**Background**

A group of public hospitals moves linen, meals, samples and disinfection equipment along corridors by hand. It is tendering for a compact mobile platform robot: a low, self-driving base with a flat deck that carries exchangeable modules. It works among staff, patients and visitors.

**Goals**

- Carry 100 kg on the deck. The load's centre may lie up to 100 mm off the deck's centre and 150 mm above it, or be centred and up to 550 mm above it.
- Travel at 1.1 m/s, climb 5 % ramps and cross 10 mm door sills.
- Run eight hours, loaded and always driving, on one charge.
- Stop short of people on every side, including someone lying on the floor. Emergency stops follow ISO 13850.
- Let a technician change battery, tyres and sensors on site with hand tools.

**Constraints**

- At most 900 mm long, 650 mm wide and 350 mm high; it turns on the spot within a 1.0 m circle.
- At most 85 kg without load, for older lifts and for handling.
- Modules bolt down with four M8 screws on a rectangle 500 mm lengthwise by 360 mm across. Each needs 24 V at 1.5 A, a stop loop and Ethernet.
- The existing charging docks have two level contacts, 27 mm apart, centred 134 mm above the floor.
- Indoors, 10 to 35 °C. It is wiped daily with ward disinfectant, and drinks get spilt on it.
- 100 robots a year, at a tender price of no more than EUR 30,000 each without module.
- The maker is a sheet-metal and machining shop that assembles its own robots. It can't recover the cost of injection moulds at this volume, and its deburring tumbler doesn't take long plates.

---

**What 170 kg does at a 10 mm sill**

I allow 70 kg for the robot, so 170 kg rolls. A 5 % ramp takes 170 × 9.81 × 0.05 = 83 N. With 3 % rolling drag, 50 N, each of two 150 mm drive wheels needs 133 / 2 × 0.075 = 5.0 N m.

The sill is far harder. A 75 mm castor at a 10 mm step needs a push of 0.93 times its load. This case sizes the peak torque, the grip and the suspension.

**Six wheels that must all touch**

Two driven wheels at mid-length turn the robot on the spot. Castors at both ends hold it level. Four driven and steered wheels would do the same with eight motors in place of two, which the price rules out.

On a rigid frame, a front castor on a 10 mm sill lifts the drive wheel about 5 mm, and it loses its grip. Sprung drive wheels also fail. The tyres would need about 900 N on them at the sill, but the empty robot weighs only 687 N, so such springs would lift it off its castors.

I therefore put each drive wheel and its front castor on a rocker, so grip grows with load. The frame stands on the two pivots and two rear castors. The pivots lie 110 mm ahead of the axle, 10 mm ahead of the foremost load, and 120 mm up.

With the load 100 mm forward, the pivots carry (981 × 403 + 687 × 303) / 413 = 1,460 N. At the step, the front castors take 1,460 × 110 / 272 = 590 N and need a push of 550 N. That asks for a grip of about 0.6.

Each rocker is an 8 mm S235 plate with a turned pivot tube and a castor pad welded on. Lined bushes run on a 16 mm hardened pin. Rubber buffers stop it at 5 degrees each way, so the wheel follows hollows and humps of 16 mm.

**A drive inside the wheel**

Battery and wheel compete for width. In their covers, the motor, gearbox, brake and encoder form a stack 127.5 mm long. With a 55 mm tyre beside that stack, the robot would be about 690 mm wide over its bumpers. I put the stack through the wheel, and the width is 580 mm.

A frameless motor gives 0.75 N m at 2,400 rpm. Through a 17:1 planetary gearbox this is 141 rpm, or 1.1 m/s, and 10.8 N m rated after losses, against the ramp's 5.0. The peak is 25.5 N m, within the gearbox's 30; the motor's maker must confirm the 1.8 N m that it takes. Both wheels then push with 2 × 25.5 / 0.075 = 680 N, against the sill's 550.

The hub runs on two 80 × 100 mm ball bearings round a turned aluminium housing, with the tyre's centre between them. A bronze slider between gearbox and hub cap passes torque only, so the wheel's load stays off the gearbox. The spring-applied brakes give 2 × 0.6 × 17 / 0.075 = 272 N, or 1.6 m/s², and hold the ramp's 83 N.

**Battery low, electronics above it**

Eight hours at an estimated 171 W take 1,368 Wh. A 25.6 V, 60 Ah lithium iron phosphate pack holds 1,536 Wh, nine tenths of it usable.

Pack and electronics tray end to end take 640 mm. Two castor bays of 195 mm would make that 1,030 mm, too long. So the tray hangs above the pack, and the deck still ends at 300 mm.

**A welded frame under an aluminium deck**

A 3 mm steel tub holds the battery. Two bulkheads close its ends, and side rails take the pivots' outer ends. These parts are laser cut, tabbed together and welded, so the tabs do most of a fixture's work. Long plates that hands reach have holes by which they are held while a mill breaks their edges, as they don't fit the tumbler.

Four posts carry an 8 mm aluminium deck plate of about 8 kg. Steel of equal stiffness would be 5.5 mm thick and weigh twice that, which would use half of the mass in reserve.

**Seeing out through a slot**

Two 270-degree safety scanners at opposite corners cover all sides. Near the floor, wheels, castors and rails block the view, so scanners there would have to project at the corners and take the knocks. I leave a slot open all round between body and deck, from 204 to 236 mm, and scan at 220 mm. This misses a person lying down.

Bumper edges at front and rear are the second line. Where people may lie, speed is held to 0.1 m/s. A delay of 50 ms takes 5 mm and braking 3.3 mm, out of the edge's 15 mm. A depth camera and four ultrasonic heads look forward.

**Covers without moulds**

Side covers are flat ABS, and end covers are ABS bent hot over a simple form. Only the deck cover needs a vacuum-forming tool. Bezels, scanner cups and drive covers are printed nylon. A strip under the core's wall keeps spills on the slot's floor out of the core. The lids over the bays lie on soft foam gaskets, pressed from 1.5 to 1 mm, as below the rear one are live contacts. The front one has a third screw, as two along one edge would leave the far side of its gasket loose.

**Leads that move and leads that don't**

Each drive has one hybrid cable, with a free turn under its rocker to take up the swing. All other leads on the frame are fixed, and cross the bulkheads in grommets or over edge guards. Two contactors in series cut the motors' supply, and two relays cut the brakes'. The two silver-plated copper charging bars stay dead until the robot is docked.

**Building it and opening it**

Each hub drive is built on the bench and bolted to its rocker. This is lifted in from below, and its pin pushed in from the side. Scanners and tray go in from above, then the covers, the deck and last the battery.

For service the deck cover pulls off and four screws free the plate; scanners and tray then lift out. With the robot raised, a side cover off and the rocker propped level, six screws free a tyre. The battery comes down on its tray after six screws, with the robot on 250 mm blocks under the bulkheads' ends, and unplugs itself. A small workshop crane lifts the robot onto them, as onto any blocks for a tyre, by four eyes in the deck plate's M8 holes, with the deck cover off; it is too heavy to lift by hand. A scissor jack first takes the 15 kg of pack and tray. These are 133 mm high, and the tub's floor lies 8 mm below the blocks' tops, so 150 mm blocks would leave the jack only 9 mm; 250 mm ones leave it 109. The blocks, and a jack that closes to 100 mm and opens to 240, come with the robots. A taller pack will need taller blocks, and a jack that opens as much further.

**Check against the brief**

- Payload 100 kg: to be tested. I estimate that no castor lifts under 2.3 m/s²; brakes and drag give 1.9.
- Speed 1.1 m/s and 5 % ramp: met, at 141 rpm and with 5.0 N m of the rated 10.8.
- 10 mm sill: forward, the motors suffice with 550 N of 680, but the grip of 0.6 isn't shown. To be tested dry and when wet; if it is less, larger front castors must cut the push. Backward it is missed, as the rear castors need over 680 N: the controls must turn the robot before a sill, or the buyer be asked.
- Eight hours: missed with this pack at 3 % drag, to be tested with a larger one. I estimate 8.1 h for mean loads, which leaves almost no margin. With every 24 V load drawing its full 6 A, module included, it falls to about 6.6 h, and an aged pack gives less. Both figures count 59 W for rolling. A steady 3 % drag takes 55 W at the tyres, or at least 65 W with the gearbox's losses, and eight hours are then missed. The pack must grow to over 75 Ah, plus a margin for age, the motors' own losses and the added mass, as 6 A and this drag take 217 W × 8 h / 0.9 = 1,930 Wh; tub and mass grow with it.
- Stopping short of people: to be tested for those standing; missed for someone lying down, whom the bumper touches at 0.1 m/s, or at up to 1.1 where nobody was expected, and in a turn a side without a bumper. Both scanners must move to guarded corners, low enough to see that person, and the covers must step in along their view; height and depth are to be worked out.
- ISO 13850: missed in front, where there is no stop button; to be tested for the rest. Buttons are at the rear and on both sides, the left one in series with the right one, as only two of the 24 safety inputs are free. The front needs one too, in series with these. The charging contacts cover the frame's ears there, so its carrier, and a place clear of the castors and the moved scanners, are to be worked out.
- Service with hand tools: met for sensors; missed for battery and tyres, as a crane must raise the robot, and the battery needs a jack. Points for jacking it up by hand are to be worked out, or the buyer asked whether a crane will do.
- Size: met as drawn, 780 × 580 × 300 mm. Turning circle: met as drawn, 877 mm. With the scanners at the corners and the larger pack, both must be worked out again and stay within 900 × 650 × 350 mm and the 1.0 m circle. Centred on the corners of the 750 × 550 mm covers, 60 mm scanners with the 15 mm bumper round them would need 2 × (465 + 30 + 15) = 1,020 mm, so they must sit further in. The pack must grow mostly upward, and the 2.3 m/s² be checked again for the higher deck.
- Mass: 70 kg by estimate, to be weighed. The larger pack adds over 3 kg, and locks and guards add more; all must stay within 85 kg, at which the sill takes 590 N of the 680.
- Module interface: met, with M8 holes at 500 × 360 mm, 24 V at 1.5 A, stop loop and Ethernet, once the discs scored in the deck cover are cut out. Dock: height and spacing met; the bars stand 2.5 mm behind the bumper's face, so the contacts' reach is to be tested, and the bars brought forward if it falls short.
- Temperature, disinfectant and spills: to be tested.
- Price: not costed; it must be, against EUR 30,000, before we tender. Two motors, and covers and frame without injection moulds serve it; the rocker locks and the larger pack add to it.

Other points are open. About 28 kg on the empty deck's front edge tips the frame onto its buffers. Locks must hold the rockers whenever the robot stands, so that the front castors bear the edge. They must stay open while it rolls, even without power, and bar the drives until they are open, as a locked rocker can lift a tyre; their strength and cost are to be worked out. After a power failure the brakes slide the empty robot's tyres; how far must be measured, and the scanners' fields set to it. A side cover's lower ledge runs only 2.5 mm outside the turning hub cap, so a hard kick there may make them touch: between screws 380 mm apart, 200 N bend the ledge alone by 200 × 380³ / (48 × 69,000 × 1,100) = 3.0 mm. Pads on the side rails must stop it sooner; this is to be tested. With the load toward a rear corner and a bump under one castor, one tyre keeps only about 14 kg. Whether it still brakes straight is to be worked out; if not, the rear castors need a tilting beam.

The scanners' move, the front stop button, the rocker locks, the larger pack, the side rails' pads and any jacking points aren't in the model that follows. The first three must come before any robot works among people. The larger pack must come before we promise eight hours.

design.py (build123d, millimetres) builds the pieces and their assembly, and ends with product, the parts list, where each made piece names the folder of its shop programs. Its other words: bodies: what moves as one, the first standing still; joins: how the copies of a body hold; joints: a tree, each at 0 in the pose drawn; stops: copies that meet at the end of a range; couples: gears, screws, belts and cables; rolls: how it runs on the floor; cables: drawn only; order: each copy with the way it comes from, and how far; show: about six seconds of the product at work; along: threaded on before the wire is fixed; carries: the load of its use; yearly: how many are made in a year; spec: the ratings, loads, sizes and flows of such a product; drives: what moves each axis; tools: tool points with their payload. Part 1 of 4:

FILE: design.py
"""Compact mobile platform: differential drive on two hub drives, each on a rocker with a front castor; two rear castors; 100 kg on the deck. The front is toward -y."""

from math import cos, radians, sin, tan

from build123d import *


SIDES = (1, -1)
CLEAR = {3: 3.4, 4: 4.5, 5: 5.5, 6: 6.6, 8: 9}  # clearance holes by screw size
PITCH = {3: 0.5, 4: 0.7, 5: 0.8, 6: 1, 8: 1.25}
SUNK = {3: 6.8, 5: 11.3, 8: 18}  # countersinks for ISO 10642
CLINCH_HOLE = {3: 4.2, 4: 5.4, 5: 5, 6: 8.7, 8: 8}  # for the M3 standoff, the M4 and M6 nuts and the M5 and M8 studs
PANEL_HOLE, PANEL_KEY = 22.3, (3.2, 24.1)  # IEC 60947-5-1 buttons, and the keyway of one that is turned
PLAY, WELD_PLAY = 0.2, 0.75  # round a tab in its slot, and round what is screwed across the welded chassis
EDGE_BREAK = 0.4  # milled on both faces of the large cut plates that a hand reaches, before they are welded or coated

# Body
LENGTH, WIDTH, CORNER_R = 750, 550, 107
HEM_Z, RIM_Z, SKIRT_Z, DECK_Z = 42, 204, 236, 300
NOSE_Y, SIDE_X = LENGTH / 2, WIDTH / 2
SEAM_Y, SEAM_GAP = 218, 0.6
COVER_T, DECK_WALL, FLOOR_T = 4, 3.1, 4  # the deck is a 4 mm sheet, thinned by forming
DECK_DRAFT, DECK_EDGE_R = 1, 4
FLOOR_Z = RIM_Z - FLOOR_T
BAND_Z, BAND_H, BAND_T = 75, 12, 1.2
BUMPER_H, BUMPER_OUT = 16, 15
LEAD_HOLE, END_LEAD_Y, SIDE_LEAD_Y = 5, 238, 206  # where the leads of light band and bumper pass the covers
BAND_LEAD_Z, BUMPER_LEAD_Z = BAND_Z + BAND_H / 2, HEM_Z + BUMPER_H - 3

# Slot floor
RIM_INSET = 10
END_SCREW_XS, CORNER_SCREW_Y, SIDE_SCREW_Y = (82, 140), 226, 190
BULKHEAD_SCREW_X, BULKHEAD_SCREW_YS = 238, (115, 168)
EAR_X, EAR_SCREW_Y = 61, 343
HATCH_X, HATCH_T = -176, 1.5
HATCH_Y, HATCH_SCREWS, HATCH_WINDOW = -238, [(-198, -250), (-256, -250), (-220, -335)], (-220, -290, 50)
LID_SEAL = 1  # hatch and bay lid press their foam gaskets from 1.5 to this
ANTENNA_X, ANTENNA_Y, ANTENNA_D, ANTENNA_H = 230, 214, 15, 7
LEDGE_W, LEDGE_T, LEDGE_START = 13, 6, 76
LEDGE_LIFT, MOUNT_HOLE = 1.5, 5  # the covers hang from the slot floor; their lower ledges float over the pans on rubber grommets
WELL_W, WELL_L, CHASE_W, CHASE_L = 216, 350, 140, 444  # openings over the tray and over the bays

# Front
SONAR_XS, SONAR_Z, SONAR_D = (-140, -106, 106, 140), 254, 15
SONAR_HOLE = 14  # behind the lip of the rubber sleeve
RECESS_Z, RECESS_SILL, RECESS_TILT = 177.5, 5.5, 25
RECESS_BOTTOM_W, RECESS_BACK_W, RECESS_RIM_W = 100, 110, 140
BEZEL_WALL, BEZEL_LIP, RECESS_BLEND = 3.5, 1, 2
WINDOW_W, WINDOW_H, WINDOW_UP = 87, 20, 12
WINDOW_T, CAMERA_W, CAMERA_H, CAMERA_DEEP, CAMERA_SCREW_X = 1.5, 90, 25, 25, 22.5
CAMERA_BACK = BEZEL_WALL + 0.5 + CAMERA_DEEP
BRACKET_W, BRACKET_T, BRACKET_SCREW_X, BRACKET_SCREW_Y = 70, 3, 22, -303
BAR_L, BAR_H, BAR_PITCH, BAR_Z = 82, 9, 27, 134
BAR_END_OUT, BAR_MID_OUT = 7.5, 12.5
BAR_SCREW_X, PAD_DEEP, LEG_GAP = 18, 8, 0.5
SLEEVE_D, SLEEVE_L = 7, PAD_DEEP + 1  # the sleeves stand proud, so that bar, sleeve and lug are clamped metal to metal
MOUND_L, MOUND_H, MOUND_OUT, MOUND_BLEND = 92, 16, 6.5, 4.5
PAD_W, PAD_H, PAD_R = 103, 54, 13.5  # the insulator is bonded flush into the cover; the seam is filled and painted over

# Wheels
TYRE_D, TYRE_W, WHEEL_X = 150, 55, 216
AXLE_Z = TYRE_D / 2
CASTOR_X, REAR_CASTOR_X, CASTOR_Y, CASTOR_D, CASTOR_TRAIL, CASTOR_HIGH = 180, 100, 275, 75, 28, 100
CASTOR_PLATE, CASTOR_HOLES, CASTOR_SWING, CASTOR_SHIFT = (100, 80, 4), (80, 60), 73, 7  # a front castor shifts lengthwise as its rocker swings

# Welded chassis
THIN, THICK = 3, 4
THIN_BEND, THICK_BEND = 2 * THIN, 2 * THICK  # inside radii in S355
TUB_X, TUB_Z, BULKHEAD_Y, BULKHEAD_X = 125, 34, 177, 255
BAY_Y = BULKHEAD_Y + THIN
WEB_TOP, FLANGE_END_Y, GUARD_L, GUARD_Z = 190, 103, 220, 185
TAB_L, TUB_TAB_ZS, SHELF_TAB_X, LUG_TAB_Z = 24, (66, 120), 90, 150
REAR_SHELF_X, SHELF_Y, SHELF_Z, LIP_INSET, LIP_Z = 165, 317, CASTOR_HIGH + THICK, 20, 117
STAY_Y, STAY_L = 295, 40
PAN_HOLES, LUG_HOLES = [*((i * 245, -197) for i in SIDES), (0, -350)], [(i * 160, 115) for i in SIDES]  # pans and side rails are screwed down there to be chamfered
EAR_W, EAR_R, EAR_Y, EAR_TIP_Y, EAR_HOLE_ZS = 28, 10, SHELF_Y + THICK_BEND + THICK, 350, (BAR_Z - 13, BAR_Z + 13)
GROMMET_X, GROMMET_Z, GROMMET_HOLE, RISER_X, RISER_Y = 139, 57, 20, 50, -205  # a drive's cable passes the bulkhead low, and rises through the shelf
FEED_X, FEED_ZS, FEED_HOLE = 111, (138, 156), 14  # grommets beside the battery: motor feed on the right, charging leads on the left
GUIDE_X, GUIDE_Y, GUIDE_PLAY = TUB_X - THIN, 125, 0.5
POST_X, POST_Y, POST_D, POST_PILOT, POST_ACCESS = 90, 208, 25, 12, 26
PLATE_T, PLATE_INSET = 8, 6
PLATE_Z = DECK_Z - DECK_WALL - PLATE_T
MODULE_HOLES, MODULE_LEAD, MODULE_LEAD_D = (360, 500), (-55, 290), 30  # four M8 for a module, and a hole for its lead
FOOT_KNOCKOUT, LEAD_KNOCKOUT, SCORE_W, SCORE_SKIN = 24, 40, 3, 1  # scored inside the deck cover; a module's feet pass through and stand on the plate
BOSS_X, BOSS_YS, BOSS_D, BOSS_L, BOSS_HOLE = 215, (-300, 0, 300), 12, 14, 18

# Suspension: each rocker shares its load between drive wheel and front castor, so that a load set forward presses the tyres down too
PIVOT_Y, PIVOT_Z, ARM_X, ARM_T = -110, 120, 162, 8  # ahead of the load zone, and high: the body stays down in a stop, and the thrust adds to the tyre's grip
SWING = 5  # degrees each way: the drive wheel follows a hollow or a hump of 16 mm between the castors
LUG_X, LUG_HOLE, ARCH_R, ARCH_RISE = 247, 20, TYRE_D / 2 + 3, 9  # arch and bridge clear the turning wheel when its whole load squeezes the buffer
PIN_D, PIN_BORE, PIN_L, WELD_NUT_HOLE = 16, 8.5, 117, 10.5
PIN_SOCKET, PIN_COLLAR_L, PIN_HEAD_D, PIN_HEAD_DEEP = 4, 16, 14, 9
BUSH_D, BUSH_L, BUSH_FLANGE = 18, 17, 1
TUBE_D, TUBE_SHOULDER_D, TUBE_PLAY = 28, 32, 0.4
TUBE_X, TUBE_L = TUB_X + BUSH_FLANGE + TUBE_PLAY / 2, PIN_L - PIN_SOCKET - 2 * BUSH_FLANGE - TUBE_PLAY
CASTOR_PAD, ARM_SLOT_W, ARM_NOTCH_Z = (104, 84, 8), 18, 143
BUFFER_D, BUFFER_H, BRIDGE_W, BRIDGE_T, BRIDGE_TAB = 25, 15, 26, 8, 16
LANDS = [(0, 145), (-160, 134)]  # (y, z) of the rocker's flats that meet the buffers: over the wheel, and toward the castor
BRIDGES = [(y, PIVOT_Z + (z - PIVOT_Z) / cos(radians(SWING)) + (abs(y - PIVOT_Y) + BUFFER_D / 2) * tan(radians(SWING)) + BUFFER_H) for y, z in LANDS]

# Hub drive, along its own z: outward from the gearbox's inner end
RATIO, TYRE_OUT = 17, 8
DRIVE_X = WHEEL_X - TYRE_OUT
HOUSING_D, HOUSING_END, HOUSING_FLOOR, HOUSING_BACK = 80, 25, -42, -50
PILOT_D, FLANGE_D, FLANGE_FACE, SHOULDER_D = 76, 104, -33, 85
MOUNT_HOLES, COVER_HOLES = (92, 6, 0), (92, 3, 90)  # circle, count, first angle
GEARBOX_HOLES, RIM_HOLES, BRAKE_HOLES, ENCODER_HOLES = (73, 8, 22.5), (113, 6, 0), (41, 3, 90), (25, 2, 90)
OUTPUT_HOLES, OUTPUT_DOWEL, DOWEL_D, DOWEL_IN = (31.5, 4, 45), (31.5, 1, 0), 5, 5  # ISO 9409-1-31.5-4-M5
WHEEL_BEARING, WHEEL_BEARING_ZS = (80, 100, 10), (-26, 13.5)  # 6816 C3, back to back
ROTOR_BEARING, ROTOR_BEARING_ZS = (10, 22, 6), (-48, -9)  # 6900 C3
RIM_D, BAND_D, RIM_FLANGE_T, RIM_BORE, RIM_PLAY, RIM_THREAD, CAP_PILOT_D = 126, 130, 2.5, 95, 0.1, 14, 101
ROTOR_TIGHT, WHEEL_TIGHT, SLIP = 0.004, 0.04, 0.02  # the rings that turn are tight, k5 and P7; those that stand slip
BOND_PLAY, SHIELD_PLAY = 0.04, 0.1  # for retaining compound; along the shield
WAVE_H, WAVE_T, WAVE_PRESS = 1.5, 0.25, 0.2  # the wave washer that preloads the rotor's bearings
STATOR_D, STATOR_BORE, STATOR_Z, STATOR_L = 64, 37, -39, 29
ROTOR_D, ROTOR_BORE, ROTOR_Z, ROTOR_L = 36, 16, -38, 26
GEARBOX_D, GEARBOX_FLANGE_T, OUTPUT_D, OUTPUT_Z, SHIELD_T = 66, 5, 40, 38, 9
SHAFT_END_D, SHAFT_FLAT, SHAFT_BACK, SHAFT_TIP = 8, 3, -71, 14
CAP_T, CAP_D, CAP_END, CAP_WALL = 5, 98, 47.5, 2
DOG_D, DOG_W, DOG_BACK, DOG_STEP, DOG_END = 58, 44, 35, 36.5, 42  # an Oldham coupling between gearbox and hub cap: it passes torque only
SLIDER, SLIDER_R, SLIDER_WINDOW_R, SLIDE_PLAY, FLOAT, END_FLOAT, LEAD_IN = (78, 64, 6), 16, 8, 0.08, 1, 0.7, 0.4  # FLOAT: each way across the axle
BRAKE_D, BRAKE_L, ENCODER_D, ENCODER_L, CODE_WHEEL_D = 48, 14, 34, 7, 14
CODE_WHEEL_Z = HOUSING_BACK - BRAKE_L - ENCODER_L / 2
LEAD_R, LEAD_BORE = 27.5, 6.5
HOOD_D, HOOD_END, HOOD_WALL, HOOD_EAR_T, HOOD_NOSE, SOCKET_Z, SOCKET_D, PLUG_L = 73, -80, 2.5, 4, 58, -65, 16, 58
HOOD_NOSE_W, GASKET_T, GASKET_GAP, GASKET_OVER = 33, 2, 1.4, 0.5  # the cover's ears seat on the rocker, and its rim squeezes the foam by 30 %

# Core, sensors and electrics
SHROUD_X, SHROUD_Y, SHROUD_R, SHROUD_T, SHROUD_PORT = 126, 230, 22, 1.5, (55, 262)
SHROUD_SCREWS = [(i * (SHROUD_X + 11), y) for i in SIDES for y in (-60, -190)]
SPLASH_T, SPLASH_H, SPLASH_PRESS = 4, 8, 0.8
FAN, FAN_DEEP, FAN_HOLES, FAN_Z, FAN_GUARD_T, FILTER_T = 60, 15, 50, 254, 1.5, 4
GLOW_Z, GLOW_H, GLOW_LEAD_Y = 212, 8, -110
SCANNER_X, SCANNER_Y, SCAN_Z = 155, -247, 220  # as low as the slot allows
SCANNER_W, SCANNER_BODY, SCANNER_HIGH, SCANNER_EYE, SCANNER_HOLES, SCANNER_LEAD_ZS = 60, 40, 86, 62, 44, (14, 24)
CUP_W, CUP_R, CUP_WALL, CUP_FLOOR, CUP_EAR_W, CUP_PLAY = 69, 8, 2.5, 4, 14, 2
CHUTE_W, CHUTE_REACH, CHUTE_H = 23, 66, 16  # at the cup's corner: the scanner's leads bend down in it, and their M12 plugs pass it
LEVEL_STUDS, LEVEL_T, LEVEL_GAP, LEVEL_NUT_H, SEAL_T, SEAL_H = [(20, 45), (-20, 45), (0, -45)], 3, 3.5, 2.5, 3, 9
BATTERY, BATTERY_PLAY, BATTERY_THREAD = (208, 300, 130), 2, 10
BATTERY_SCREWS = [(i * x, y) for x, y in ((80, -120), (65, 120)) for i in SIDES]  # neither this pattern nor the next fits when turned half round: the pack goes in one way only
BELLY, BELLY_SCREWS = (238, 346), [(x, j * 163) for j in SIDES for x in (-85, 20, 85)]  # the battery tray, and its screws in the tub's floor
BLADES, BLADES_Y, DOCK_Z = (50, 12, 12), 138, 124  # the pack's two plugs, and the underside of the sockets that they rise into
DOCK, DOCK_FLANGE, DOCK_SCREW_X = (64, 62, 28), (92, 4, 34), 40
TRAY_Z, TRAY_T, TRAY_L, TRAY_X, TRAY_RIM_X, TRAY_SCREW = 170, 2, 340, 105, 119, (114, 140)
COMPUTER, COMPUTER_Y, COMPUTER_HOLES = (150, 90, 48), -120, (166, 60)
GYRO, GYRO_AT, GYRO_SCREW_X = (26, 22, 14), (70, -54), 19
BOARD, BOARD_Y, BOARD_STANDOFF = (170, 90, 1.6), 15, 10
BOARD_HOLES = [(80, 40), (-80, 40), (80, -40), (-80, -40), (0, 27), (0, -27)]
BOARD_Z = TRAY_Z - TRAY_T + BOARD_STANDOFF
RAIL_L, RAIL_H, RAIL_SCREW_X, TRAY_RAIL_Y, BAY_RAIL_Y = 200, 7.5, 45, 122, 263  # EN 60715 top-hat rail, 35 wide
LID, LID_WINDOW, LID_HOLES, LID_AT = (184, 68), (156, 56), (170, 44), (18, 267)
SAFETY, SWITCH, FUSE, CONVERTER = (112, 80, 52), (30, 80, 52), (6, 80, 52), (50, 80, 52)
SAFETY_X, SWITCH_X, FUSE_X, CONVERTER_X = -44, 27, 45, 73
BRAKE_RELAY, BLOCK, CONTACTOR = (14, 60, 44), (54, 60, 40), (45, 60, 48)
BRAKE_RELAY_XS, BLOCK_X, CONTACTOR_XS = (73, 90), 36, (-16, -66)
SERVO, SERVO_Y, SERVO_HOLES = (124, 80, 32), -268, (140, 50)
RELAY, RELAY_AT, RELAY_SCREW_X = (30, 30, 40), (-96, -270), 22
DIODE, DIODE_AT = (30, 30, 16), (0, -208)
PANEL_W, PANEL_H, PANEL_T, PANEL_Z, PANEL_STANDOFF = 330, 84, 4, 142, 20  # sunk: only the stop button stands out of the cover
PANEL_Y, PANEL_WINDOW, PANEL_BEZEL_T = EAR_Y + PANEL_STANDOFF + PANEL_T, (318, 76, 8), 2
BUTTON_X, BUTTON_ZS, STOP_AT, CHARGE_AT = 88, (162, 130), (128, PANEL_Z), (-126, 150)
BREAKER, BREAKER_XS, BREAKER_HOLE = (15, 34, 34), (35, -35), 10.3  # main and logic
SIDE_STOP_Y, SIDE_STOP_Z = -65, 165  # the second and third stops, on the right and left sides
PLINTH, PLINTH_TOP, PLINTH_BORE, PLINTH_SCREW, PLINTH_PLAY = (68, 46, 18), 4, 36, 28, 1.5  # ISO 13850: each mushroom stands wholly outside the covers, 12 and 14 proud
BOARD_PLUGS = {  # along the board's front and rear edge: name and JST series; a lead fits only headers with its own pin-out
    -36: [("sonar 1", "XH"), ("sonar 2", "XH"), ("computer", "PH"), ("servo", "XH"), ("battery", "XH"), ("relay", "XA"), ("sonar 3", "XH"), ("sonar 4", "XH")],
    36: [("band rear", "XH"), ("band right", "XH"), ("glow rear", "XH"), ("power button", "PH"), ("hold", "ZH"), ("fan", "XH"), ("glow front", "XH"), ("band left", "XH"), ("band front", "XH"), ("supply", "VH")],
}


def both(x, y):
    """A place and its three mirror images."""
    return [(i * x, j * y) for j in SIDES for i in SIDES]


def pattern(size, x=0, y=0):
    """The corners of a rectangle about (x, y)."""
    return [(x + u, y + v) for u, v in both(size[0] / 2, size[1] / 2)]


def circle_of(d, count, start):
    """Evenly spaced places on a circle."""
    return [(d / 2 * cos(radians(start + 360 * k / count)), d / 2 * sin(radians(start + 360 * k / count))) for k in range(count)]


LOW, HIGH = (Align.CENTER, Align.CENTER, Align.MIN), (Align.CENTER, Align.CENTER, Align.MAX)
UPWARD, DOWNWARD = (Align.CENTER, Align.MIN), (Align.CENTER, Align.MAX)
FRONT = Plane.XZ.offset(NOSE_Y)  # the front face: x across, y up, z outward
SKIRT = Plane((0, (SONAR_Z - SKIRT_Z) * tan(radians(DECK_DRAFT)) - NOSE_Y, SONAR_Z), (1, 0, 0), (0, -cos(radians(DECK_DRAFT)), sin(radians(DECK_DRAFT))))
RECESS = Plane((0, RECESS_SILL - NOSE_Y, RECESS_Z), (1, 0, 0), (0, -cos(radians(RECESS_TILT)), sin(radians(RECESS_TILT))))
LENS = Plane(RECESS.from_local_coords((0, WINDOW_UP, 0)), RECESS.x_dir, RECESS.z_dir)
SCANNER = Location((SCANNER_X, SCANNER_Y, SCAN_Z - SCANNER_EYE), (0, 0, -45))  # looks out over the front left corner
BAR_ZS = (BAR_Z + BAR_PITCH / 2, BAR_Z - BAR_PITCH / 2)
CORNER_SCREWS = [*((x, RIM_INSET - NOSE_Y) for x in END_SCREW_XS), (SIDE_X - RIM_INSET, -CORNER_SCREW_Y)]
SIDE_SCREWS = [(SIDE_X - RIM_INSET, y) for y in (-SIDE_SCREW_Y, SIDE_SCREW_Y, 0)]
BRACKET_SCREWS = [(i * BRACKET_SCREW_X, BRACKET_SCREW_Y) for i in SIDES]
FLOOR_SCREWS = [*(p for y in BULKHEAD_SCREW_YS for p in both(BULKHEAD_SCREW_X, y)), *both(EAR_X, EAR_SCREW_Y)]
LOW_SCREWS = [(i * (SIDE_X - RIM_INSET), -y) for y in (CORNER_SCREW_Y, SIDE_SCREW_Y) for i in SIDES]
CASTORS = [(i * x, y) for x, y in ((CASTOR_X, -CASTOR_Y), (REAR_CASTOR_X, CASTOR_Y)) for i in SIDES]
CASTOR_BOLTS = [p for x, y in CASTORS for p in pattern(CASTOR_HOLES, x, y)]
STUD_PLACES = [tuple((SCANNER * Pos(*p)).position)[:2] for p in LEVEL_STUDS]
BAY_SCREWS = [*pattern(SERVO_HOLES, 0, SERVO_Y), *((RELAY_AT[0], RELAY_AT[1] + i * RELAY_SCREW_X) for i in SIDES), *((DIODE_AT[0] + i * RELAY_SCREW_X, DIODE_AT[1]) for i in SIDES)]
DOCK_SCREWS = [(i * DOCK_SCREW_X, DOCK_Z + DOCK[2] / 2) for i in SIDES]
REAR_STOP_SCREWS, SIDE_STOP_SCREWS = [(STOP_AT[0], STOP_AT[1] + i * PLINTH_SCREW) for i in SIDES], [(SIDE_STOP_Y + i * PLINTH_SCREW, SIDE_STOP_Z) for i in SIDES]
TRAY_NUTS = [*pattern(COMPUTER_HOLES, 0, COMPUTER_Y), *((GYRO_AT[0] + i * GYRO_SCREW_X, GYRO_AT[1]) for i in SIDES), *((i * RAIL_SCREW_X, TRAY_RAIL_Y) for i in SIDES)]
TRAY_SCREWS, LID_SCREWS = both(*TRAY_SCREW), pattern(LID_HOLES, *LID_AT)
BOSSES = [(i * BOSS_X, y) for y in BOSS_YS for i in SIDES]
BUTTONS = [(i * BUTTON_X, z) for i in SIDES for z in BUTTON_ZS]  # power, reset, brake release, network
PANEL_DEVICES = [*BUTTONS, CHARGE_AT, (0, PANEL_Z), STOP_AT]
EAR_HOLES = [(i * EAR_X, z) for i in SIDES for z in EAR_HOLE_ZS]
KNOCKOUTS = [*((p, FOOT_KNOCKOUT) for p in pattern(MODULE_HOLES)), (MODULE_LEAD, LEAD_KNOCKOUT)]
PLUG_AT = {name: (round(140 * ((k + 0.5) / len(row) - 0.5), 1), y) for y, row in BOARD_PLUGS.items() for k, (name, _) in enumerate(row)}


def plan(inset=0):
    """The body's outline in plan, so far inside the covers' outer face."""
    with BuildSketch() as outline:
        RectangleRounded(WIDTH - 2 * inset, LENGTH - 2 * inset, CORNER_R - inset)
    return outline.sketch


def end_band(outer, inner):
    """A strip in plan that runs round the front end from seam to seam, between two insets."""
    with BuildSketch() as band:
        add(plan(outer))
        add(plan(inner), mode=Mode.SUBTRACT)
        with Locations((0, -SEAM_Y - SEAM_GAP / 2)):
            Rectangle(2 * WIDTH, LENGTH, align=DOWNWARD, mode=Mode.INTERSECT)
    return band.sketch


def folded(t, *path, radius=None):
    """The section of a sheet, t thick, folded along its centre line; the inside radius is t unless given."""
    with BuildSketch() as section:
        with BuildLine():
            FilletPolyline(*path, radius=(radius or t) + t / 2)
        trace(line_width=t)
    return section.sketch


def half_section(*corners):
    """Half the section of a turned piece, from (diameter, z) or (diameter, z, chamfer) all the way round."""
    with BuildSketch(Plane.XZ) as section:
        Polygon(*[(d / 2, z) for d, z in chamfered(corners)], align=None)
    return section.sketch


def chamfered(corners):
    """The corners of a half section, with each chamfer as two points."""
    points = []
    for before, here, after in zip(corners[-1:] + corners[:-1], corners, corners[1:] + corners[:1]):
        if len(here) == 2:
            points.append(here)
            continue
        for other in (before, after):
            step = Vector((other[0] - here[0]) / 2, other[1] - here[1]).normalized() * here[2]
            points.append((here[0] + 2 * step.X, here[1] + step.Y))
    return points


def tapped(d, depth):
    """A blind tapped hole down from z = 0: thread, core hole and drill point."""
    core, drilled = d - PITCH[d], depth + 2 * PITCH[d]
    with BuildPart() as hole:
        revolve(half_section((0, 0), (d, 0), (d, -depth), (core, -depth), (core, -drilled), (0, -drilled - 0.3 * core)), Axis.Z)
    return hole.part


def d_bore(play=0.04):
    """The section of the rotor shaft's ends, with their flat."""
    with BuildSketch() as section:
        Circle((SHAFT_END_D + play) / 2)
        with Locations((SHAFT_FLAT + play / 2, 0)):
            Rectangle(SHAFT_END_D, SHAFT_END_D, align=(Align.MIN, Align.CENTER), mode=Mode.SUBTRACT)
    return section.sketch


# Covers and what they carry


def deck_body(inset):
    """The deck's form, so far inside its outer face."""
    with BuildPart() as body:
        extrude(Pos(0, 0, SKIRT_Z) * plan(inset), DECK_Z - SKIRT_Z - inset, taper=DECK_DRAFT)
        fillet(body.edges().group_by(Axis.Z)[-1], DECK_EDGE_R / 2 if inset else DECK_EDGE_R)
    return body.part


def make_deck_cover():
    """It lifts off the deck plate by hand."""
    with BuildPart() as cover:
        add(deck_body(0))
        add(deck_body(DECK_WALL), mode=Mode.SUBTRACT)
        with Locations(SKIRT), Locations(*[(x, 0) for x in SONAR_XS]):
            Hole(SONAR_HOLE / 2, 2 * DECK_WALL)
        with BuildSketch(Plane.XY.offset(DECK_Z - SCORE_SKIN)):
            for place, d in KNOCKOUTS:
                with Locations(place):
                    Circle(d / 2)
                    Circle(d / 2 - SCORE_W, mode=Mode.SUBTRACT)
        extrude(amount=SCORE_SKIN - DECK_WALL, mode=Mode.SUBTRACT)
    return cover.part


BOSS_SECTION = [(0, -BOSS_L), (BOSS_D, -BOSS_L, 2), (BOSS_D, 0), (0, 0)]


def make_deck_boss():
    """A peg under the deck cover, which a rubber bush in the plate grips."""
    with BuildPart() as boss:
        revolve(half_section(*BOSS_SECTION), Axis.Z)
    return boss.part


def recess_plan(z, grow=0):
    """The camera recess cut level at height z, grown all round and carried on in front of the face."""
    rise, top, lean = z - RECESS_Z, RIM_Z - RECESS_Z, radians(RECESS_TILT)
    splay = (RECESS_RIM_W - RECESS_BACK_W) / 2 / (RECESS_SILL + top * tan(lean))
    deep, ahead, sill = RECESS_SILL + rise * tan(lean) + grow / cos(lean), 10, RECESS_BOTTOM_W / 2 - splay * RECESS_SILL
    half = sill + (RECESS_BACK_W / 2 - sill) * rise / top + grow / 3
    mouth = half + splay * (deep + ahead)
    with BuildSketch(Plane.XY.offset(z)) as level:
        Polygon((-mouth, -NOSE_Y - ahead), (mouth, -NOSE_Y - ahead), (half, deep - NOSE_Y), (-half, deep - NOSE_Y), align=None)
        fillet(level.vertices().group_by(Axis.Y)[-1], RECESS_BLEND)
    return level.sketch


def bezel_outline(play=0):
    """The bezel's edge on the front face."""
    low, top = RECESS_Z - 1 - play, RIM_Z + BEZEL_LIP
    half_low, half_top = RECESS_BOTTOM_W / 2 + 1.5 + play, RECESS_RIM_W / 2 + 3.5 + play
    with BuildSketch(FRONT) as outline:
        Polygon((-half_low, low), (half_low, low), (half_top, FLOOR_Z + 1), (half_top, top), (-half_top, top), (-half_top, FLOOR_Z + 1), align=None)
    return outline.sketch


def end_cover():
    """What the front and the rear cover share."""
    with BuildPart() as cover:
        extrude(Pos(0, 0, HEM_Z) * end_band(0, COVER_T), FLOOR_Z - HEM_Z)
        with Locations(Plane.YZ.offset(SIDE_X)), Locations((-END_LEAD_Y, BAND_LEAD_Z), (-END_LEAD_Y, BUMPER_LEAD_Z)):
            Hole(LEAD_HOLE / 2, 2 * COVER_T)
    return cover.part


def make_front_cover():
    with BuildPart() as cover:
        add(end_cover())
        extrude(bezel_outline(0.1), 2 * COVER_T, both=True, mode=Mode.SUBTRACT)
        with BuildSketch(FRONT), Locations((0, BAR_Z)):
            RectangleRounded(PAD_W + 0.2, PAD_H + 0.2, PAD_R + 0.1)
        extrude(amount=-COVER_T, mode=Mode.SUBTRACT)
    return cover.part


def make_rear_cover():
    with BuildPart() as cover:
        add(end_cover())
        with BuildSketch(FRONT), Locations((0, PANEL_Z)):
            RectangleRounded(*PANEL_WINDOW)
        extrude(amount=-COVER_T, mode=Mode.SUBTRACT)
    return cover.part


def make_side_cover(stop_y=SIDE_STOP_Y):
    with BuildPart() as cover:
        with BuildSketch(Plane.YZ.offset(SIDE_X)):
            with Locations((0, HEM_Z)):
                Rectangle(2 * SEAM_Y - SEAM_GAP, FLOOR_Z - HEM_Z, align=UPWARD)
            with Locations((SIDE_LEAD_Y, BAND_LEAD_Z)):
                Circle(LEAD_HOLE / 2, mode=Mode.SUBTRACT)
            with Locations((stop_y, SIDE_STOP_Z)):
                SlotOverall(PLINTH[0] + 2 * PLINTH_PLAY, PLINTH[1] + 2 * PLINTH_PLAY, mode=Mode.SUBTRACT)  # round the stop button's plinth
        extrude(amount=-COVER_T)
    return cover.part


def make_right_cover():
    return make_side_cover(-SIDE_STOP_Y)


def make_stop_plinth():
    """Yellow; it brings a stop button out to the cover's face, and passes a blow to the chassis"""
    long, wide, high = PLINTH
    with BuildPart() as plinth:
        with BuildSketch():
            SlotOverall(long, wide)
        extrude(amount=high)
        chamfer(plinth.edges().group_by(Axis.Z)[-1], 0.8)
        Cylinder(PLINTH_BORE / 2, high - PLINTH_TOP, align=LOW, mode=Mode.SUBTRACT)
        with Locations(Plane.XY.offset(high)):
            Hole(PANEL_HOLE / 2)
            with Locations(*[(i * PLINTH_SCREW, 0) for i in SIDES]):
                CounterBoreHole(CLEAR[4] / 2, 4, high - PLINTH_TOP)
    return plinth.part


def make_panel_bezel():
    """Closes the well between the rear cover and the panel"""
    wide, high, r = PANEL_WINDOW
    with BuildPart() as bezel:
        with BuildSketch(FRONT), Locations((0, PANEL_Z)):
            RectangleRounded(wide - 2 * PLAY, high - 2 * PLAY, r - PLAY)
        extrude(amount=PANEL_Y + 2 * WELD_PLAY - NOSE_Y)
        with BuildSketch(FRONT.offset(-COVER_T)), Locations((0, PANEL_Z)):
            RectangleRounded(wide + 8, high + 8, r + 4)
        extrude(amount=-PANEL_BEZEL_T)
        with BuildSketch(FRONT), Locations((0, PANEL_Z)):
            RectangleRounded(wide - 2 * PANEL_BEZEL_T, high - 2 * PANEL_BEZEL_T, r - PANEL_BEZEL_T)
        extrude(amount=PANEL_Y - NOSE_Y, mode=Mode.SUBTRACT)
    return bezel.part


def make_corner_ledge():
    """Bonded inside an end cover: it holds the bend and takes the screws."""
    with BuildPart() as ledge:
        with BuildSketch():
            add(end_band(COVER_T, COVER_T + LEDGE_W))
            with Locations((LEDGE_START, 0)):
                Rectangle(WIDTH, 2 * LENGTH, align=(Align.MIN, Align.CENTER), mode=Mode.INTERSECT)
        extrude(amount=LEDGE_T / 2, both=True)
        with Locations(*CORNER_SCREWS):
            Hole(2)  # for M3 inserts
    return ledge.part


def make_side_ledge():
    """Bonded inside a side cover: it keeps the cover off the wheel and takes the screws."""
    with BuildPart() as ledge:
        with Locations((SIDE_X - COVER_T - LEDGE_W / 2, 0)):
            Box(LEDGE_W, 2 * SEAM_Y - SEAM_GAP, LEDGE_T)
        with Locations(*SIDE_SCREWS):
            Hole(1.5)  # M3
    return ledge.part


def make_camera_bezel():
    low, top = RECESS_Z - 1, RIM_Z + BEZEL_LIP
    with BuildPart() as bezel:
        loft([recess_plan(z, BEZEL_WALL) for z in (RECESS_Z - BEZEL_WALL, top)], ruled=True)
        split(bisect_by=FRONT.offset(-COVER_T), keep=Keep.BOTTOM)
        extrude(bezel_outline(), -COVER_T)
        with Locations(FRONT.offset(-COVER_T)), Locations((0, low - 2)):
            Box(RECESS_BOTTOM_W + 16, 12, 2, align=HIGH)  # bonding flange
        loft([recess_plan(z) for z in (RECESS_Z, top + 1)], ruled=True, mode=Mode.SUBTRACT)
        with BuildSketch(LENS):
            SlotOverall(WINDOW_W + 0.4, WINDOW_H + 0.4)
        extrude(amount=-WINDOW_T, mode=Mode.SUBTRACT)
        with BuildSketch(LENS):
            SlotOverall(WINDOW_W - 3, WINDOW_H - 3)
        extrude(amount=-BEZEL_WALL, mode=Mode.SUBTRACT)
        with BuildSketch(LENS.offset(-BEZEL_WALL)):
            SlotOverall(CAMERA_W + 2, CAMERA_H + 2)
        extrude(amount=-10, mode=Mode.SUBTRACT)
    return bezel.part


def make_camera_window():
    with BuildPart() as window:
        with BuildSketch():
            SlotOverall(WINDOW_W, WINDOW_H)
        extrude(amount=WINDOW_T)
    return window.part


def make_camera_bracket():
    """Hangs under the slot floor and holds the camera square to the window."""
    foot = LENS.from_local_coords((0, -CAMERA_H / 2 + 3, -CAMERA_BACK - BRACKET_T / 2))
    top = FLOOR_Z - BRACKET_T / 2
    knee = foot.Y + (top - foot.Z) * tan(radians(RECESS_TILT))
    with BuildPart() as bracket:
        extrude(Plane.YZ * folded(BRACKET_T, (foot.Y, foot.Z), (knee, top), (BRACKET_SCREW_Y + 9, top)), BRACKET_W / 2, both=True)
        with Locations(LENS.offset(-CAMERA_BACK)), Locations(*[(i * CAMERA_SCREW_X, 0) for i in SIDES]):
            Hole(CLEAR[3] / 2, BRACKET_T)
        with Locations(Plane.XY.offset(FLOOR_Z)), Locations(*BRACKET_SCREWS):
            Hole(1.5, BRACKET_T)  # M3
    return bracket.part


def make_contact_insulator():
    """Carries the charging bars on two mounds, and passes the dock's push to the chassis once the cover has given a little."""
    with BuildPart() as insulator:
        with BuildSketch(FRONT), Locations((0, BAR_Z)):
            RectangleRounded(PAD_W, PAD_H, PAD_R)
        extrude(amount=-PAD_DEEP)
        with BuildSketch(FRONT), Locations(*[(0, z) for z in BAR_ZS]):
            SlotOverall(MOUND_L, MOUND_H)
        extrude(amount=MOUND_OUT)
        face = insulator.faces().filter_by(Plane.XZ).sort_by(Axis.Y)[2]
        fillet([edge for wire in face.inner_wires() for edge in wire.edges()], MOUND_BLEND)
        fillet(insulator.edges().group_by(Axis.Y)[0], 1.8)
        with BuildSketch(FRONT.offset(-COVER_T)), Locations((0, BAR_Z)):
            RectangleRounded(2 * EAR_X + 16, PAD_H - 10, 6)
        extrude(amount=COVER_T - PAD_DEEP)
        with BuildSketch(FRONT.offset(-PAD_DEEP)), Locations(*[(i * EAR_X, BAR_Z) for i in SIDES]):
            RectangleRounded(16, PAD_H - 10, 6)  # hollow legs
            RectangleRounded(10, PAD_H - 16, 3, mode=Mode.SUBTRACT)
        extrude(amount=EAR_Y + LEG_GAP + PAD_DEEP - NOSE_Y)
        with BuildSketch(FRONT), Locations(*[(0, z) for z in BAR_ZS]):
            Rectangle(BAR_L + 0.4, BAR_H + 0.4)
        extrude(amount=MOUND_OUT, mode=Mode.SUBTRACT)
        with Locations(FRONT), Locations(*[(i * BAR_SCREW_X, z) for z in BAR_ZS for i in SIDES]):
            Hole(SLEEVE_D / 2 + 0.15, PAD_DEEP)  # for brass sleeves, which carry the current and the screws' load
    return insulator.part


def bar_outline():
    """A charging bar in plan: its back is at y = 0, and it bows toward -y."""
    with BuildSketch() as outline:
        with BuildLine():
            Polyline((-BAR_L / 2, -BAR_END_OUT), (-BAR_L / 2, 0), (BAR_L / 2, 0), (BAR_L / 2, -BAR_END_OUT))
            ThreePointArc((BAR_L / 2, -BAR_END_OUT), (0, -BAR_MID_OUT), (-BAR_L / 2, -BAR_END_OUT))
        make_face()
        fillet(outline.vertices().group_by(Axis.Y)[0], 3)
    return outline.sketch


def make_charging_bar():
    with BuildPart() as bar:
        extrude(bar_outline(), BAR_H / 2, both=True)
        fillet(bar.edges().filter_by(GeomType.CIRCLE) + bar.edges().filter_by(Axis.Y), 1.5)
        with Locations(*[Location((i * BAR_SCREW_X, 0, 0), (-90, 0, 0)) for i in SIDES]):
            add(tapped(4, 7.2), mode=Mode.SUBTRACT)
    return bar.part


def make_bumper():
    """Pressure-sensitive safety edge of D section."""
    with BuildPart() as bumper:
        extrude(Pos(0, 0, HEM_Z) * end_band(-BUMPER_OUT, 0), BUMPER_H)
        within = plan(-BUMPER_OUT + 1).face()
        fillet([e for e in bumper.edges().filter_by(Plane.XY) if not within.is_inside((e.center().X, e.center().Y, 0))], BUMPER_H / 2 - 1)
    return bumper.part


def make_end_light():
    with BuildPart() as strip:
        extrude(Pos(0, 0, BAND_Z) * end_band(-BAND_T, 0), BAND_H)
    return strip.part


def make_side_light():
    with BuildPart() as strip:
        with Locations((SIDE_X + BAND_T / 2, 0, BAND_Z)):
            Box(BAND_T, 2 * SEAM_Y - SEAM_GAP, BAND_H, align=LOW)
    return strip.part


def cup_outline(grow=0):
    """A scanner cup at the slot floor, with the chute at the corner where the leads leave, grown all round."""
    with BuildSketch() as outline:
        RectangleRounded(CUP_W + 2 * grow, CUP_W + 2 * grow, CUP_R + grow)
        add(chute_outline(grow))
    return outline.sketch


def chute_outline(grow=0):
    with BuildSketch() as outline, Locations(Rot(0, 0, 45)):
        RectangleRounded(CHUTE_REACH + grow, CHUTE_W + 2 * grow, CUP_R + grow, align=(Align.MAX, Align.CENTER))
    return outline.sketch


def make_slot_floor():
    with BuildPart() as floor:
        with BuildSketch(Plane.XY.offset(FLOOR_Z)):
            add(plan())
            add(Pos(0, 0, -RIM_Z) * recess_plan(RIM_Z, BEZEL_WALL + 0.6), mode=Mode.SUBTRACT)
            with Locations((0, -NOSE_Y)):
                Rectangle(RECESS_RIM_W + 8, 2 * COVER_T + 1, mode=Mode.SUBTRACT)
            RectangleRounded(WELL_W, WELL_L, 8, mode=Mode.SUBTRACT)
            RectangleRounded(CHASE_W, CHASE_L, 8, mode=Mode.SUBTRACT)
            with Locations(*both(POST_X, POST_Y)):
                Circle(POST_D / 2 + 2 * WELD_PLAY, mode=Mode.SUBTRACT)
            for turn in (0, 180):
                add(Rot(0, 0, turn) * SCANNER * Pos(0, 0, SCANNER_EYE - SCAN_Z) * cup_outline(CUP_PLAY), mode=Mode.SUBTRACT)
            with Locations(*[(i * ANTENNA_X, i * ANTENNA_Y) for i in SIDES]):
                Circle(5.2, mode=Mode.SUBTRACT)
            with Locations(LID_AT):
                RectangleRounded(*LID_WINDOW, 3, mode=Mode.SUBTRACT)
            with Locations(HATCH_WINDOW[:2]):
                Circle(HATCH_WINDOW[2] / 2, mode=Mode.SUBTRACT)
        extrude(amount=FLOOR_T)
        with Locations(Plane.XY.offset(RIM_Z)):
            with Locations(*[p for x, y in CORNER_SCREWS for p in both(x, y)], *[(i * x, y) for x, y in SIDE_SCREWS for i in SIDES], *FLOOR_SCREWS, *BRACKET_SCREWS):
                CounterSinkHole(CLEAR[3] / 2, SUNK[3] / 2, counter_sink_angle=90)
            with Locations(*[(i * x, i * y) for x, y in SHROUD_SCREWS for i in SIDES], *TRAY_SCREWS):
                Hole(2)  # M4
            with Locations(*HATCH_SCREWS, *LID_SCREWS):
                Hole(1.5)  # M3
            with Locations(*[(i * x, i * y) for x, y in STUD_PLACES for i in SIDES]):
                Hole(CLINCH_HOLE[5] / 2)
    return floor.part


def hatch_outline():
    """The hatch in plan, with its screws' holes."""
    with BuildSketch() as outline:
        add(plan(1))
        with Locations((HATCH_X, HATCH_Y)):
            Rectangle(WIDTH, LENGTH, align=(Align.MAX, Align.MAX), mode=Mode.INTERSECT)
        with Locations(*HATCH_SCREWS):
            Circle(CLEAR[3] / 2, mode=Mode.SUBTRACT)
    return outline.sketch


def make_hatch():
    """Closes a hand hole into the front bay."""
    with BuildPart() as hatch:
        with BuildSketch(Plane.XY.offset(RIM_Z + LID_SEAL)):
            add(hatch_outline())
        extrude(amount=HATCH_T)
    return hatch.part


def make_hatch_gasket():
    """Soft closed-cell foam, drawn as pressed."""
    with BuildPart() as gasket:
        with BuildSketch(Plane.XY.offset(RIM_Z)):
            add(hatch_outline())
            with Locations(HATCH_WINDOW[:2]):
                Circle(HATCH_WINDOW[2] / 2, mode=Mode.SUBTRACT)
        extrude(amount=LID_SEAL)
    return gasket.part


# Chassis and core


def make_bay_lid():
    """Over the contactors and the brake relays."""
    with BuildPart() as lid:
        with BuildSketch():
            RectangleRounded(*LID, 5)
            with Locations(*pattern(LID_HOLES)):
                Circle(CLEAR[3] / 2, mode=Mode.SUBTRACT)
        extrude(amount=HATCH_T)
    return lid.part


def make_lid_gasket():
    """Soft closed-cell foam, drawn as pressed."""
    with BuildPart() as gasket:
        with BuildSketch():
            RectangleRounded(*LID, 5)
            RectangleRounded(*LID_WINDOW, 3, mode=Mode.SUBTRACT)
            with Locations(*pattern(LID_HOLES)):
                Circle(CLEAR[3] / 2, mode=Mode.SUBTRACT)
        extrude(amount=LID_SEAL)
    return gasket.part


def bridge_slots():
    """In a side view: where the stop bridges' tabs pass the tub's wall and the side rail."""
    with BuildSketch() as slots:
        with Locations(*[(y, z + BRIDGE_T / 2) for y, z in BRIDGES]):
            Rectangle(BRIDGE_TAB + 2 * PLAY, BRIDGE_T + 2 * PLAY)
    return slots.sketch


def make_tub():
    """The chassis' spine; the battery rises into it through its floor."""
    x, z = TUB_X - THIN / 2, TUB_Z + THIN / 2
    with BuildPart() as tub:
        extrude(Plane.XZ * folded(THIN, (-x, FLOOR_Z), (-x, z), (x, z), (x, FLOOR_Z)), BULKHEAD_Y, both=True)
        with Locations(*[(i * x, 0, tab) for i in SIDES for tab in TUB_TAB_ZS]):
            Box(THIN, 2 * BAY_Y, TAB_L)
        with BuildSketch(Plane.YZ):
            with Locations((PIVOT_Y, PIVOT_Z)):
                Circle(WELD_NUT_HOLE / 2)
            with Locations((20, 112)):
                RectangleRounded(170, 70, 15)
            with Locations(*[(j * GUIDE_Y, TUB_TAB_ZS[0]) for j in SIDES]):
                Rectangle(THICK + 2 * PLAY, TAB_L + 2 * PLAY)
            add(bridge_slots())
        extrude(amount=TUB_X, both=True, mode=Mode.SUBTRACT)
        with Locations(Plane.YZ.offset(TUB_X)), Locations((SIDE_STOP_Y, SIDE_STOP_Z)):
            Hole(FEED_HOLE / 2, 2 * TUB_X)  # through both walls, for the side stops' leads
        with BuildSketch(Plane.XY.offset(TUB_Z)):
            RectangleRounded(BATTERY[0] + 2 * BATTERY_PLAY, BATTERY[1] + 2 * BATTERY_PLAY, 8)
        extrude(amount=THIN, mode=Mode.SUBTRACT)
        with Locations(*BELLY_SCREWS):
            Hole(CLINCH_HOLE[6] / 2)
    return tub.part


def make_battery_tray():
    """Carries the battery and closes the tub from below. With the robot on 250 mm blocks and a jack under the tray, six screws let both down; the pack unplugs itself, and no lead is touched."""
    with BuildPart() as tray:
        with BuildSketch(Plane.XY.offset(TUB_Z)):
            RectangleRounded(*BELLY, 10)
            with Locations(*BATTERY_SCREWS, *BELLY_SCREWS):
                Circle(CLEAR[6] / 2, mode=Mode.SUBTRACT)
        extrude(amount=-THIN)
    return tray.part


def make_battery_guide():
    """A ramp on the tub's wall: four of them lead the battery up into its sockets, and steady it."""
    x, z = BATTERY[0] / 2 + GUIDE_PLAY, TUB_TAB_ZS[0]
    with BuildPart() as guide:
        with BuildSketch(Plane.XZ):
            Polygon((x + 4, z - 22), (GUIDE_X, z - 22), (GUIDE_X, z + 34), (x, z + 34), (x, z), align=None)
            with Locations((GUIDE_X + THIN / 2, z)):
                Rectangle(THIN, TAB_L)
        extrude(amount=THICK / 2, both=True)
    return guide.part


def make_rear_bulkhead():
    """Closes the end of the tub; its two flanges, welded along the tub's walls, brace it and carry the slot floor."""
    y, z, reach = -BULKHEAD_Y - THIN / 2, FLOOR_Z - THIN / 2, BULKHEAD_X - TUB_X
    with BuildPart() as bulkhead:
        with BuildSketch(Plane.XZ.offset(BULKHEAD_Y)):
            with Locations((0, HEM_Z)):
                Rectangle(2 * BULKHEAD_X, WEB_TOP - HEM_Z, align=UPWARD)
            with Locations((0, TUB_Z)):
                Rectangle(2 * TUB_X, HEM_Z - TUB_Z, align=UPWARD)
            with Locations(*[(i * (TUB_X - THIN / 2), tab) for i in SIDES for tab in TUB_TAB_ZS]):
                Rectangle(THIN + 2 * PLAY, TAB_L + 2 * PLAY, mode=Mode.SUBTRACT)
            with Locations(*[(i * SHELF_TAB_X, SHELF_Z - THICK / 2) for i in SIDES]):
                Rectangle(TAB_L + 2 * PLAY, THICK + 2 * PLAY, mode=Mode.SUBTRACT)
            with Locations(*[(i * (LUG_X + THICK / 2), LUG_TAB_Z) for i in SIDES]):
                Rectangle(THICK + 2 * PLAY, TAB_L + 2 * PLAY, mode=Mode.SUBTRACT)
            with Locations(*[(i * FEED_X, feed) for i in SIDES for feed in FEED_ZS]):
                Circle(FEED_HOLE / 2, mode=Mode.SUBTRACT)
            with Locations((0, WEB_TOP)):
                RectangleRounded(GUARD_L + 10, 2 * (WEB_TOP - GUARD_Z), 4, mode=Mode.SUBTRACT)  # the harness passes over an edge guard
            with Locations((0, DOCK_Z + DOCK[2] / 2)):
                RectangleRounded(DOCK[0] + 1, DOCK[2] + 1, 1.5, mode=Mode.SUBTRACT)  # the battery socket's housing fills it: no lead meets the steel
            with Locations(*DOCK_SCREWS):
                Circle(2, mode=Mode.SUBTRACT)  # M4
        extrude(amount=THIN)
        for i in SIDES:
            extrude(Plane.YZ.offset(i * (BULKHEAD_X - reach / 2)) * folded(THIN, (y, WEB_TOP), (y, z), (-FLANGE_END_Y, z), radius=THIN_BEND), reach / 2, both=True)
        with Locations(*[(i * BULKHEAD_SCREW_X, -screw, FLOOR_Z) for i in SIDES for screw in BULKHEAD_SCREW_YS]):
            Hole(1.5, THIN)  # M3
    return bulkhead.part


def make_bulkhead():
    """The front one is the same, notched for the rockers; the drives' cables pass it."""
    with BuildPart() as bulkhead:
        add(make_rear_bulkhead())
        with BuildSketch(Plane.XZ.offset(BULKHEAD_Y)):
            with Locations(*[(i * ARM_X, ARM_NOTCH_Z) for i in SIDES]):
                RectangleRounded(ARM_SLOT_W, ARM_NOTCH_Z, 5, align=DOWNWARD)
            with Locations(*[(i * GROMMET_X, GROMMET_Z) for i in SIDES]):
                Circle(GROMMET_HOLE / 2)
        extrude(amount=THIN, mode=Mode.SUBTRACT)
    return bulkhead.part


def shelf_blank(half, dip):
    """A channel with two ears, which carries two deck posts; within dip of the bulkhead its sides fall to pass under a scanner."""
    x, z, y, top, lip = half - THICK / 2, SHELF_Z - THICK / 2, THICK / 2 - EAR_Y, FLOOR_Z - THICK / 2, half - LIP_INSET
    with BuildPart() as shelf:
        extrude(Plane.XZ.offset(BAY_Y) * folded(THICK, (-x, WEB_TOP), (-x, z), (x, z), (x, WEB_TOP), radius=THICK_BEND), SHELF_Y - BAY_Y, dir=(0, -1, 0))
        with BuildSketch(Plane.YZ):
            Polygon((-BAY_Y - 10, WEB_TOP), (-SHELF_Y, WEB_TOP), (-SHELF_Y, SHELF_Z + 26), (-BAY_Y - dip, SHELF_Z + 40), align=None)
        extrude(amount=half, both=True, mode=Mode.SUBTRACT)
        extrude(Plane.YZ * folded(THICK, (10 - SHELF_Y, z), (y, z), (y, top), (-EAR_TIP_Y, top), radius=THICK_BEND), lip, both=True)
        with BuildSketch(Plane.XZ.offset(SHELF_Y)):  # leaves two ears, and a lip that stiffens the edge
            with Locations(*[(i * (EAR_X + EAR_W / 2 + lip / 2), LIP_Z) for i in SIDES]):
                RectangleRounded(lip, FLOOR_Z, EAR_R, align=UPWARD)
            with Locations((0, LIP_Z)):
                RectangleRounded(2 * EAR_X - EAR_W, FLOOR_Z, EAR_R, align=UPWARD)
        extrude(amount=NOSE_Y - SHELF_Y, mode=Mode.SUBTRACT)
        with Locations(*[(i * SHELF_TAB_X, -BAY_Y + THIN / 2, z) for i in SIDES]):
            Box(TAB_L, THIN, THICK)
        with Locations((0, -STAY_Y, z)):
            Box(THIN + 2 * PLAY, TAB_L + 2 * PLAY, THICK, mode=Mode.SUBTRACT)
        with Locations(*[(i * POST_X, -POST_Y, SHELF_Z) for i in SIDES]):
            Hole(POST_PILOT / 2 + WELD_PLAY, THICK)
        with Locations(*[(i * EAR_X, -EAR_SCREW_Y, FLOOR_Z) for i in SIDES]):
            Hole(1.5, THICK)  # M3
    return shelf.part

def make_shelf():
    """The front one, between the rockers, with the servo drive."""
    with BuildPart() as shelf:
        add(shelf_blank(TUB_X, 45))
        with Locations(Plane.XY.offset(SHELF_Z)):
            with Locations(*[(i * RISER_X, RISER_Y) for i in SIDES]):
                Hole(GROMMET_HOLE / 2, THICK)
            with Locations(*BAY_SCREWS):
                Hole(2, THICK)  # M4
    return shelf.part


def make_rear_shelf():
    """It carries the contactors and the panel. Its two castors stand close, so that a bump under one takes little load off a tyre."""
    with BuildPart() as shelf:
        add(shelf_blank(REAR_SHELF_X, 20))
        with Locations(*[(i * RAIL_SCREW_X, -BAY_RAIL_Y, SHELF_Z) for i in SIDES]):
            Hole(2, THICK)  # M4
        with Locations(*[(x, -y, SHELF_Z) for x, y in CASTOR_BOLTS[8:]]):
            Hole(CLINCH_HOLE[8] / 2, THICK)
        with Locations(Plane.XZ.offset(EAR_Y)), Locations(*EAR_HOLES):
            Hole(CLEAR[5] / 2, THICK)
    return shelf.part


def pan_outline():
    """A pan closes a bay from below, and backs the bumper."""
    with BuildSketch() as outline:
        add(plan(COVER_T + WELD_PLAY))
        with Locations((0, -BAY_Y)):
            Rectangle(WIDTH, LENGTH, align=DOWNWARD, mode=Mode.INTERSECT)
        with Locations(*[(i * POST_X, -POST_Y) for i in SIDES]):
            RectangleRounded(POST_ACCESS, POST_ACCESS, 6, mode=Mode.SUBTRACT)
        with Locations((0, -STAY_Y)):
            Rectangle(THIN + 2 * PLAY, TAB_L + 2 * PLAY, mode=Mode.SUBTRACT)
        with Locations(*LOW_SCREWS):
            Circle(MOUNT_HOLE / 2, mode=Mode.SUBTRACT)
        with Locations(*PAN_HOLES):
            Circle(CLEAR[5] / 2, mode=Mode.SUBTRACT)
    return outline.sketch


def make_pan():
    with BuildPart() as pan:
        with BuildSketch(Plane.XY.offset(HEM_Z)):
            add(pan_outline())
            with Locations(*CASTORS[:2]):
                SlotCenterToCenter(2 * CASTOR_SHIFT, 2 * CASTOR_SWING, rotation=90, mode=Mode.SUBTRACT)
            with Locations(*[(i * ARM_X, -(BAY_Y + CASTOR_Y) / 2) for i in SIDES]):
                Rectangle(ARM_SLOT_W, CASTOR_Y - BAY_Y, mode=Mode.SUBTRACT)  # the rockers go in from below
            with Locations(*[(i * 32, -CASTOR_Y) for i in SIDES]), GridLocations(16, 0, 3, 1):
                SlotOverall(120, 8, rotation=90, mode=Mode.SUBTRACT)  # air outlet
        extrude(amount=THIN)
    return pan.part


def make_rear_pan():
    with BuildPart() as pan:
        with BuildSketch(Plane.XY.offset(HEM_Z)):
            add(pan_outline())
            with Locations(*[(i * REAR_CASTOR_X, -CASTOR_Y) for i in SIDES]):
                Circle(CASTOR_SWING, mode=Mode.SUBTRACT)
        extrude(amount=THIN)
    return pan.part


def make_pan_stay():
    """Hangs a pan's nose from the shelf, so that welding can't pull it out of level."""
    with BuildPart() as stay:
        with BuildSketch(Plane.YZ):
            with Locations((-STAY_Y, HEM_Z + THIN)):
                Rectangle(STAY_L, CASTOR_HIGH - HEM_Z - THIN, align=UPWARD)
            with Locations((-STAY_Y, HEM_Z)):
                Rectangle(TAB_L, SHELF_Z - HEM_Z, align=UPWARD)
        extrude(amount=THIN / 2, both=True)
    return stay.part


def make_pivot_lug():
    """A side rail from bulkhead to bulkhead, which holds the pivot's outer end; the tyre comes off through its arch."""
    with BuildPart() as lug:
        with BuildSketch(Plane.YZ) as side:
            with Locations((0, HEM_Z)):
                Rectangle(2 * BULKHEAD_Y, FLOOR_Z - THIN - HEM_Z, align=UPWARD)
            chamfer(side.vertices().group_by(Axis.Y)[-1], THIN_BEND + 1)
            with Locations((0, LUG_TAB_Z)):
                Rectangle(2 * BAY_Y, TAB_L)
            with Locations((PIVOT_Y, PIVOT_Z)):
                Circle(LUG_HOLE / 2, mode=Mode.SUBTRACT)
            with Locations((0, AXLE_Z + ARCH_RISE / 2)):
                SlotCenterToCenter(ARCH_RISE, 2 * ARCH_R, rotation=90, mode=Mode.SUBTRACT)
            with Locations((0, AXLE_Z)):
                Rectangle(2 * ARCH_R - 8, AXLE_Z, align=DOWNWARD, mode=Mode.SUBTRACT)
            with Locations((SIDE_STOP_Y, SIDE_STOP_Z)):
                Circle(PANEL_HOLE / 2, mode=Mode.SUBTRACT)
            with Locations(*SIDE_STOP_SCREWS):
                Circle(2, mode=Mode.SUBTRACT)  # M4
            with Locations(*LUG_HOLES):
                Circle(CLEAR[5] / 2, mode=Mode.SUBTRACT)
            with Locations((-125, 74), (128, 86), (120, 150)):
                Circle(22, mode=Mode.SUBTRACT)  # hand holes
            add(bridge_slots(), mode=Mode.SUBTRACT)
        extrude(amount=THICK / 2, both=True)
    return lug.part


def make_stop_bridge():
    """Ties the side rail to the tub, and carries a buffer."""
    with BuildPart() as bridge:
        with BuildSketch():
            with Locations(((TUB_X + LUG_X) / 2, 0)):
                Rectangle(LUG_X - TUB_X, BRIDGE_W)
            with Locations(((TUB_X - THIN + LUG_X + THICK) / 2, 0)):
                Rectangle(LUG_X + THICK - TUB_X + THIN, BRIDGE_TAB)
        extrude(amount=BRIDGE_T)
        with Locations((ARM_X, 0)):
            Hole(3)  # M6
    return bridge.part


POST_SECTION = [(0, -3), (POST_PILOT, -3, 0.5), (POST_PILOT, 0), (POST_D, 0, 0.5), (POST_D, PLATE_Z - SHELF_Z, 0.5), (0, PLATE_Z - SHELF_Z)]
END_THREAD = 20  # depth of the M8 threads in the posts


def make_deck_post():
    with BuildPart() as post:
        revolve(half_section(*POST_SECTION), Axis.Z)
        with Locations(Pos(0, 0, PLATE_Z - SHELF_Z), Location((0, 0, -3), (180, 0, 0))):
            add(tapped(8, END_THREAD), mode=Mode.SUBTRACT)
    return post.part


def make_deck_plate():
    with BuildPart() as plate:
        with BuildSketch():
            add(plan(PLATE_INSET))
            with Locations(*[(sum(pair) / 2, -NOSE_Y) for pair in (SONAR_XS[:2], SONAR_XS[2:])]):
                RectangleRounded(62, 64, 6, mode=Mode.SUBTRACT)  # the ultrasonic heads and their plugs pass as the cover lifts
            with Locations(MODULE_LEAD):
                Circle(MODULE_LEAD_D / 2, mode=Mode.SUBTRACT)
        extrude(amount=PLATE_T)
        with Locations(Plane.XY.offset(PLATE_T)):
            with Locations(*both(POST_X, POST_Y)):
                CounterSinkHole(CLEAR[8] / 2, SUNK[8] / 2, counter_sink_angle=90)
            with Locations(*pattern(MODULE_HOLES)):
                Hole(4)  # M8, for a module or for lifting eyes
            with Locations(*BOSSES):
                Hole(BOSS_HOLE / 2)
    return plate.part


def shroud_path(out):
    """Half the way round the core, so far outside the shroud's outer face."""
    x, y = SHROUD_X + out, SHROUD_Y + out
    return (-x, -0.3), (-x, -y), (x, -y), (x, -0.3)


def make_shroud():
    """Half the core's wall, with a grille for the fan or the speaker."""
    t, foot = SHROUD_T, RIM_Z + 2 * SHROUD_T + 1
    with BuildPart() as shroud:
        extrude(Plane.XY.offset(foot) * folded(t, *shroud_path(-t / 2), radius=SHROUD_R - t), PLATE_Z - 1 - foot, dir=(0, 0, 1))
        for x, y in SHROUD_SCREWS:
            across = Plane((x, y, RIM_Z), (x, 0, 0), (0, -x, 0))
            extrude(across * folded(t, (-11 - t / 2, foot - RIM_Z + 2), (-11 - t / 2, t / 2), (6, t / 2)), 10, both=True)
        with Locations(*[(x, y, RIM_Z + t) for x, y in SHROUD_SCREWS]):
            Hole(CLEAR[4] / 2, t)
        with BuildSketch(Plane.XZ.offset(SHROUD_Y)):
            with Locations(*pattern((FAN_HOLES, FAN_HOLES), 0, FAN_Z)):
                Circle(CLEAR[4] / 2)
            for k, length in zip(range(-3, 4), (28, 42, 50, 54, 50, 42, 28)):
                with Locations((0, FAN_Z + 7 * k)):
                    SlotOverall(length, 4.5)
            with Locations(SHROUD_PORT):
                Circle(PANEL_HOLE / 2)  # in front for the ultrasonic heads' leads, behind for the module's socket
        extrude(amount=-t, mode=Mode.SUBTRACT)
        with Locations(Plane.YZ.offset(SHROUD_X)), Locations((GLOW_LEAD_Y, GLOW_Z + GLOW_H / 2)):
            Hole(LEAD_HOLE / 2, t)
    return shroud.part


def make_slot_light():
    with BuildPart() as strip:
        extrude(Plane.XY.offset(GLOW_Z) * folded(2, *shroud_path(1), radius=SHROUD_R), GLOW_H, dir=(0, 0, 1))
    return strip.part
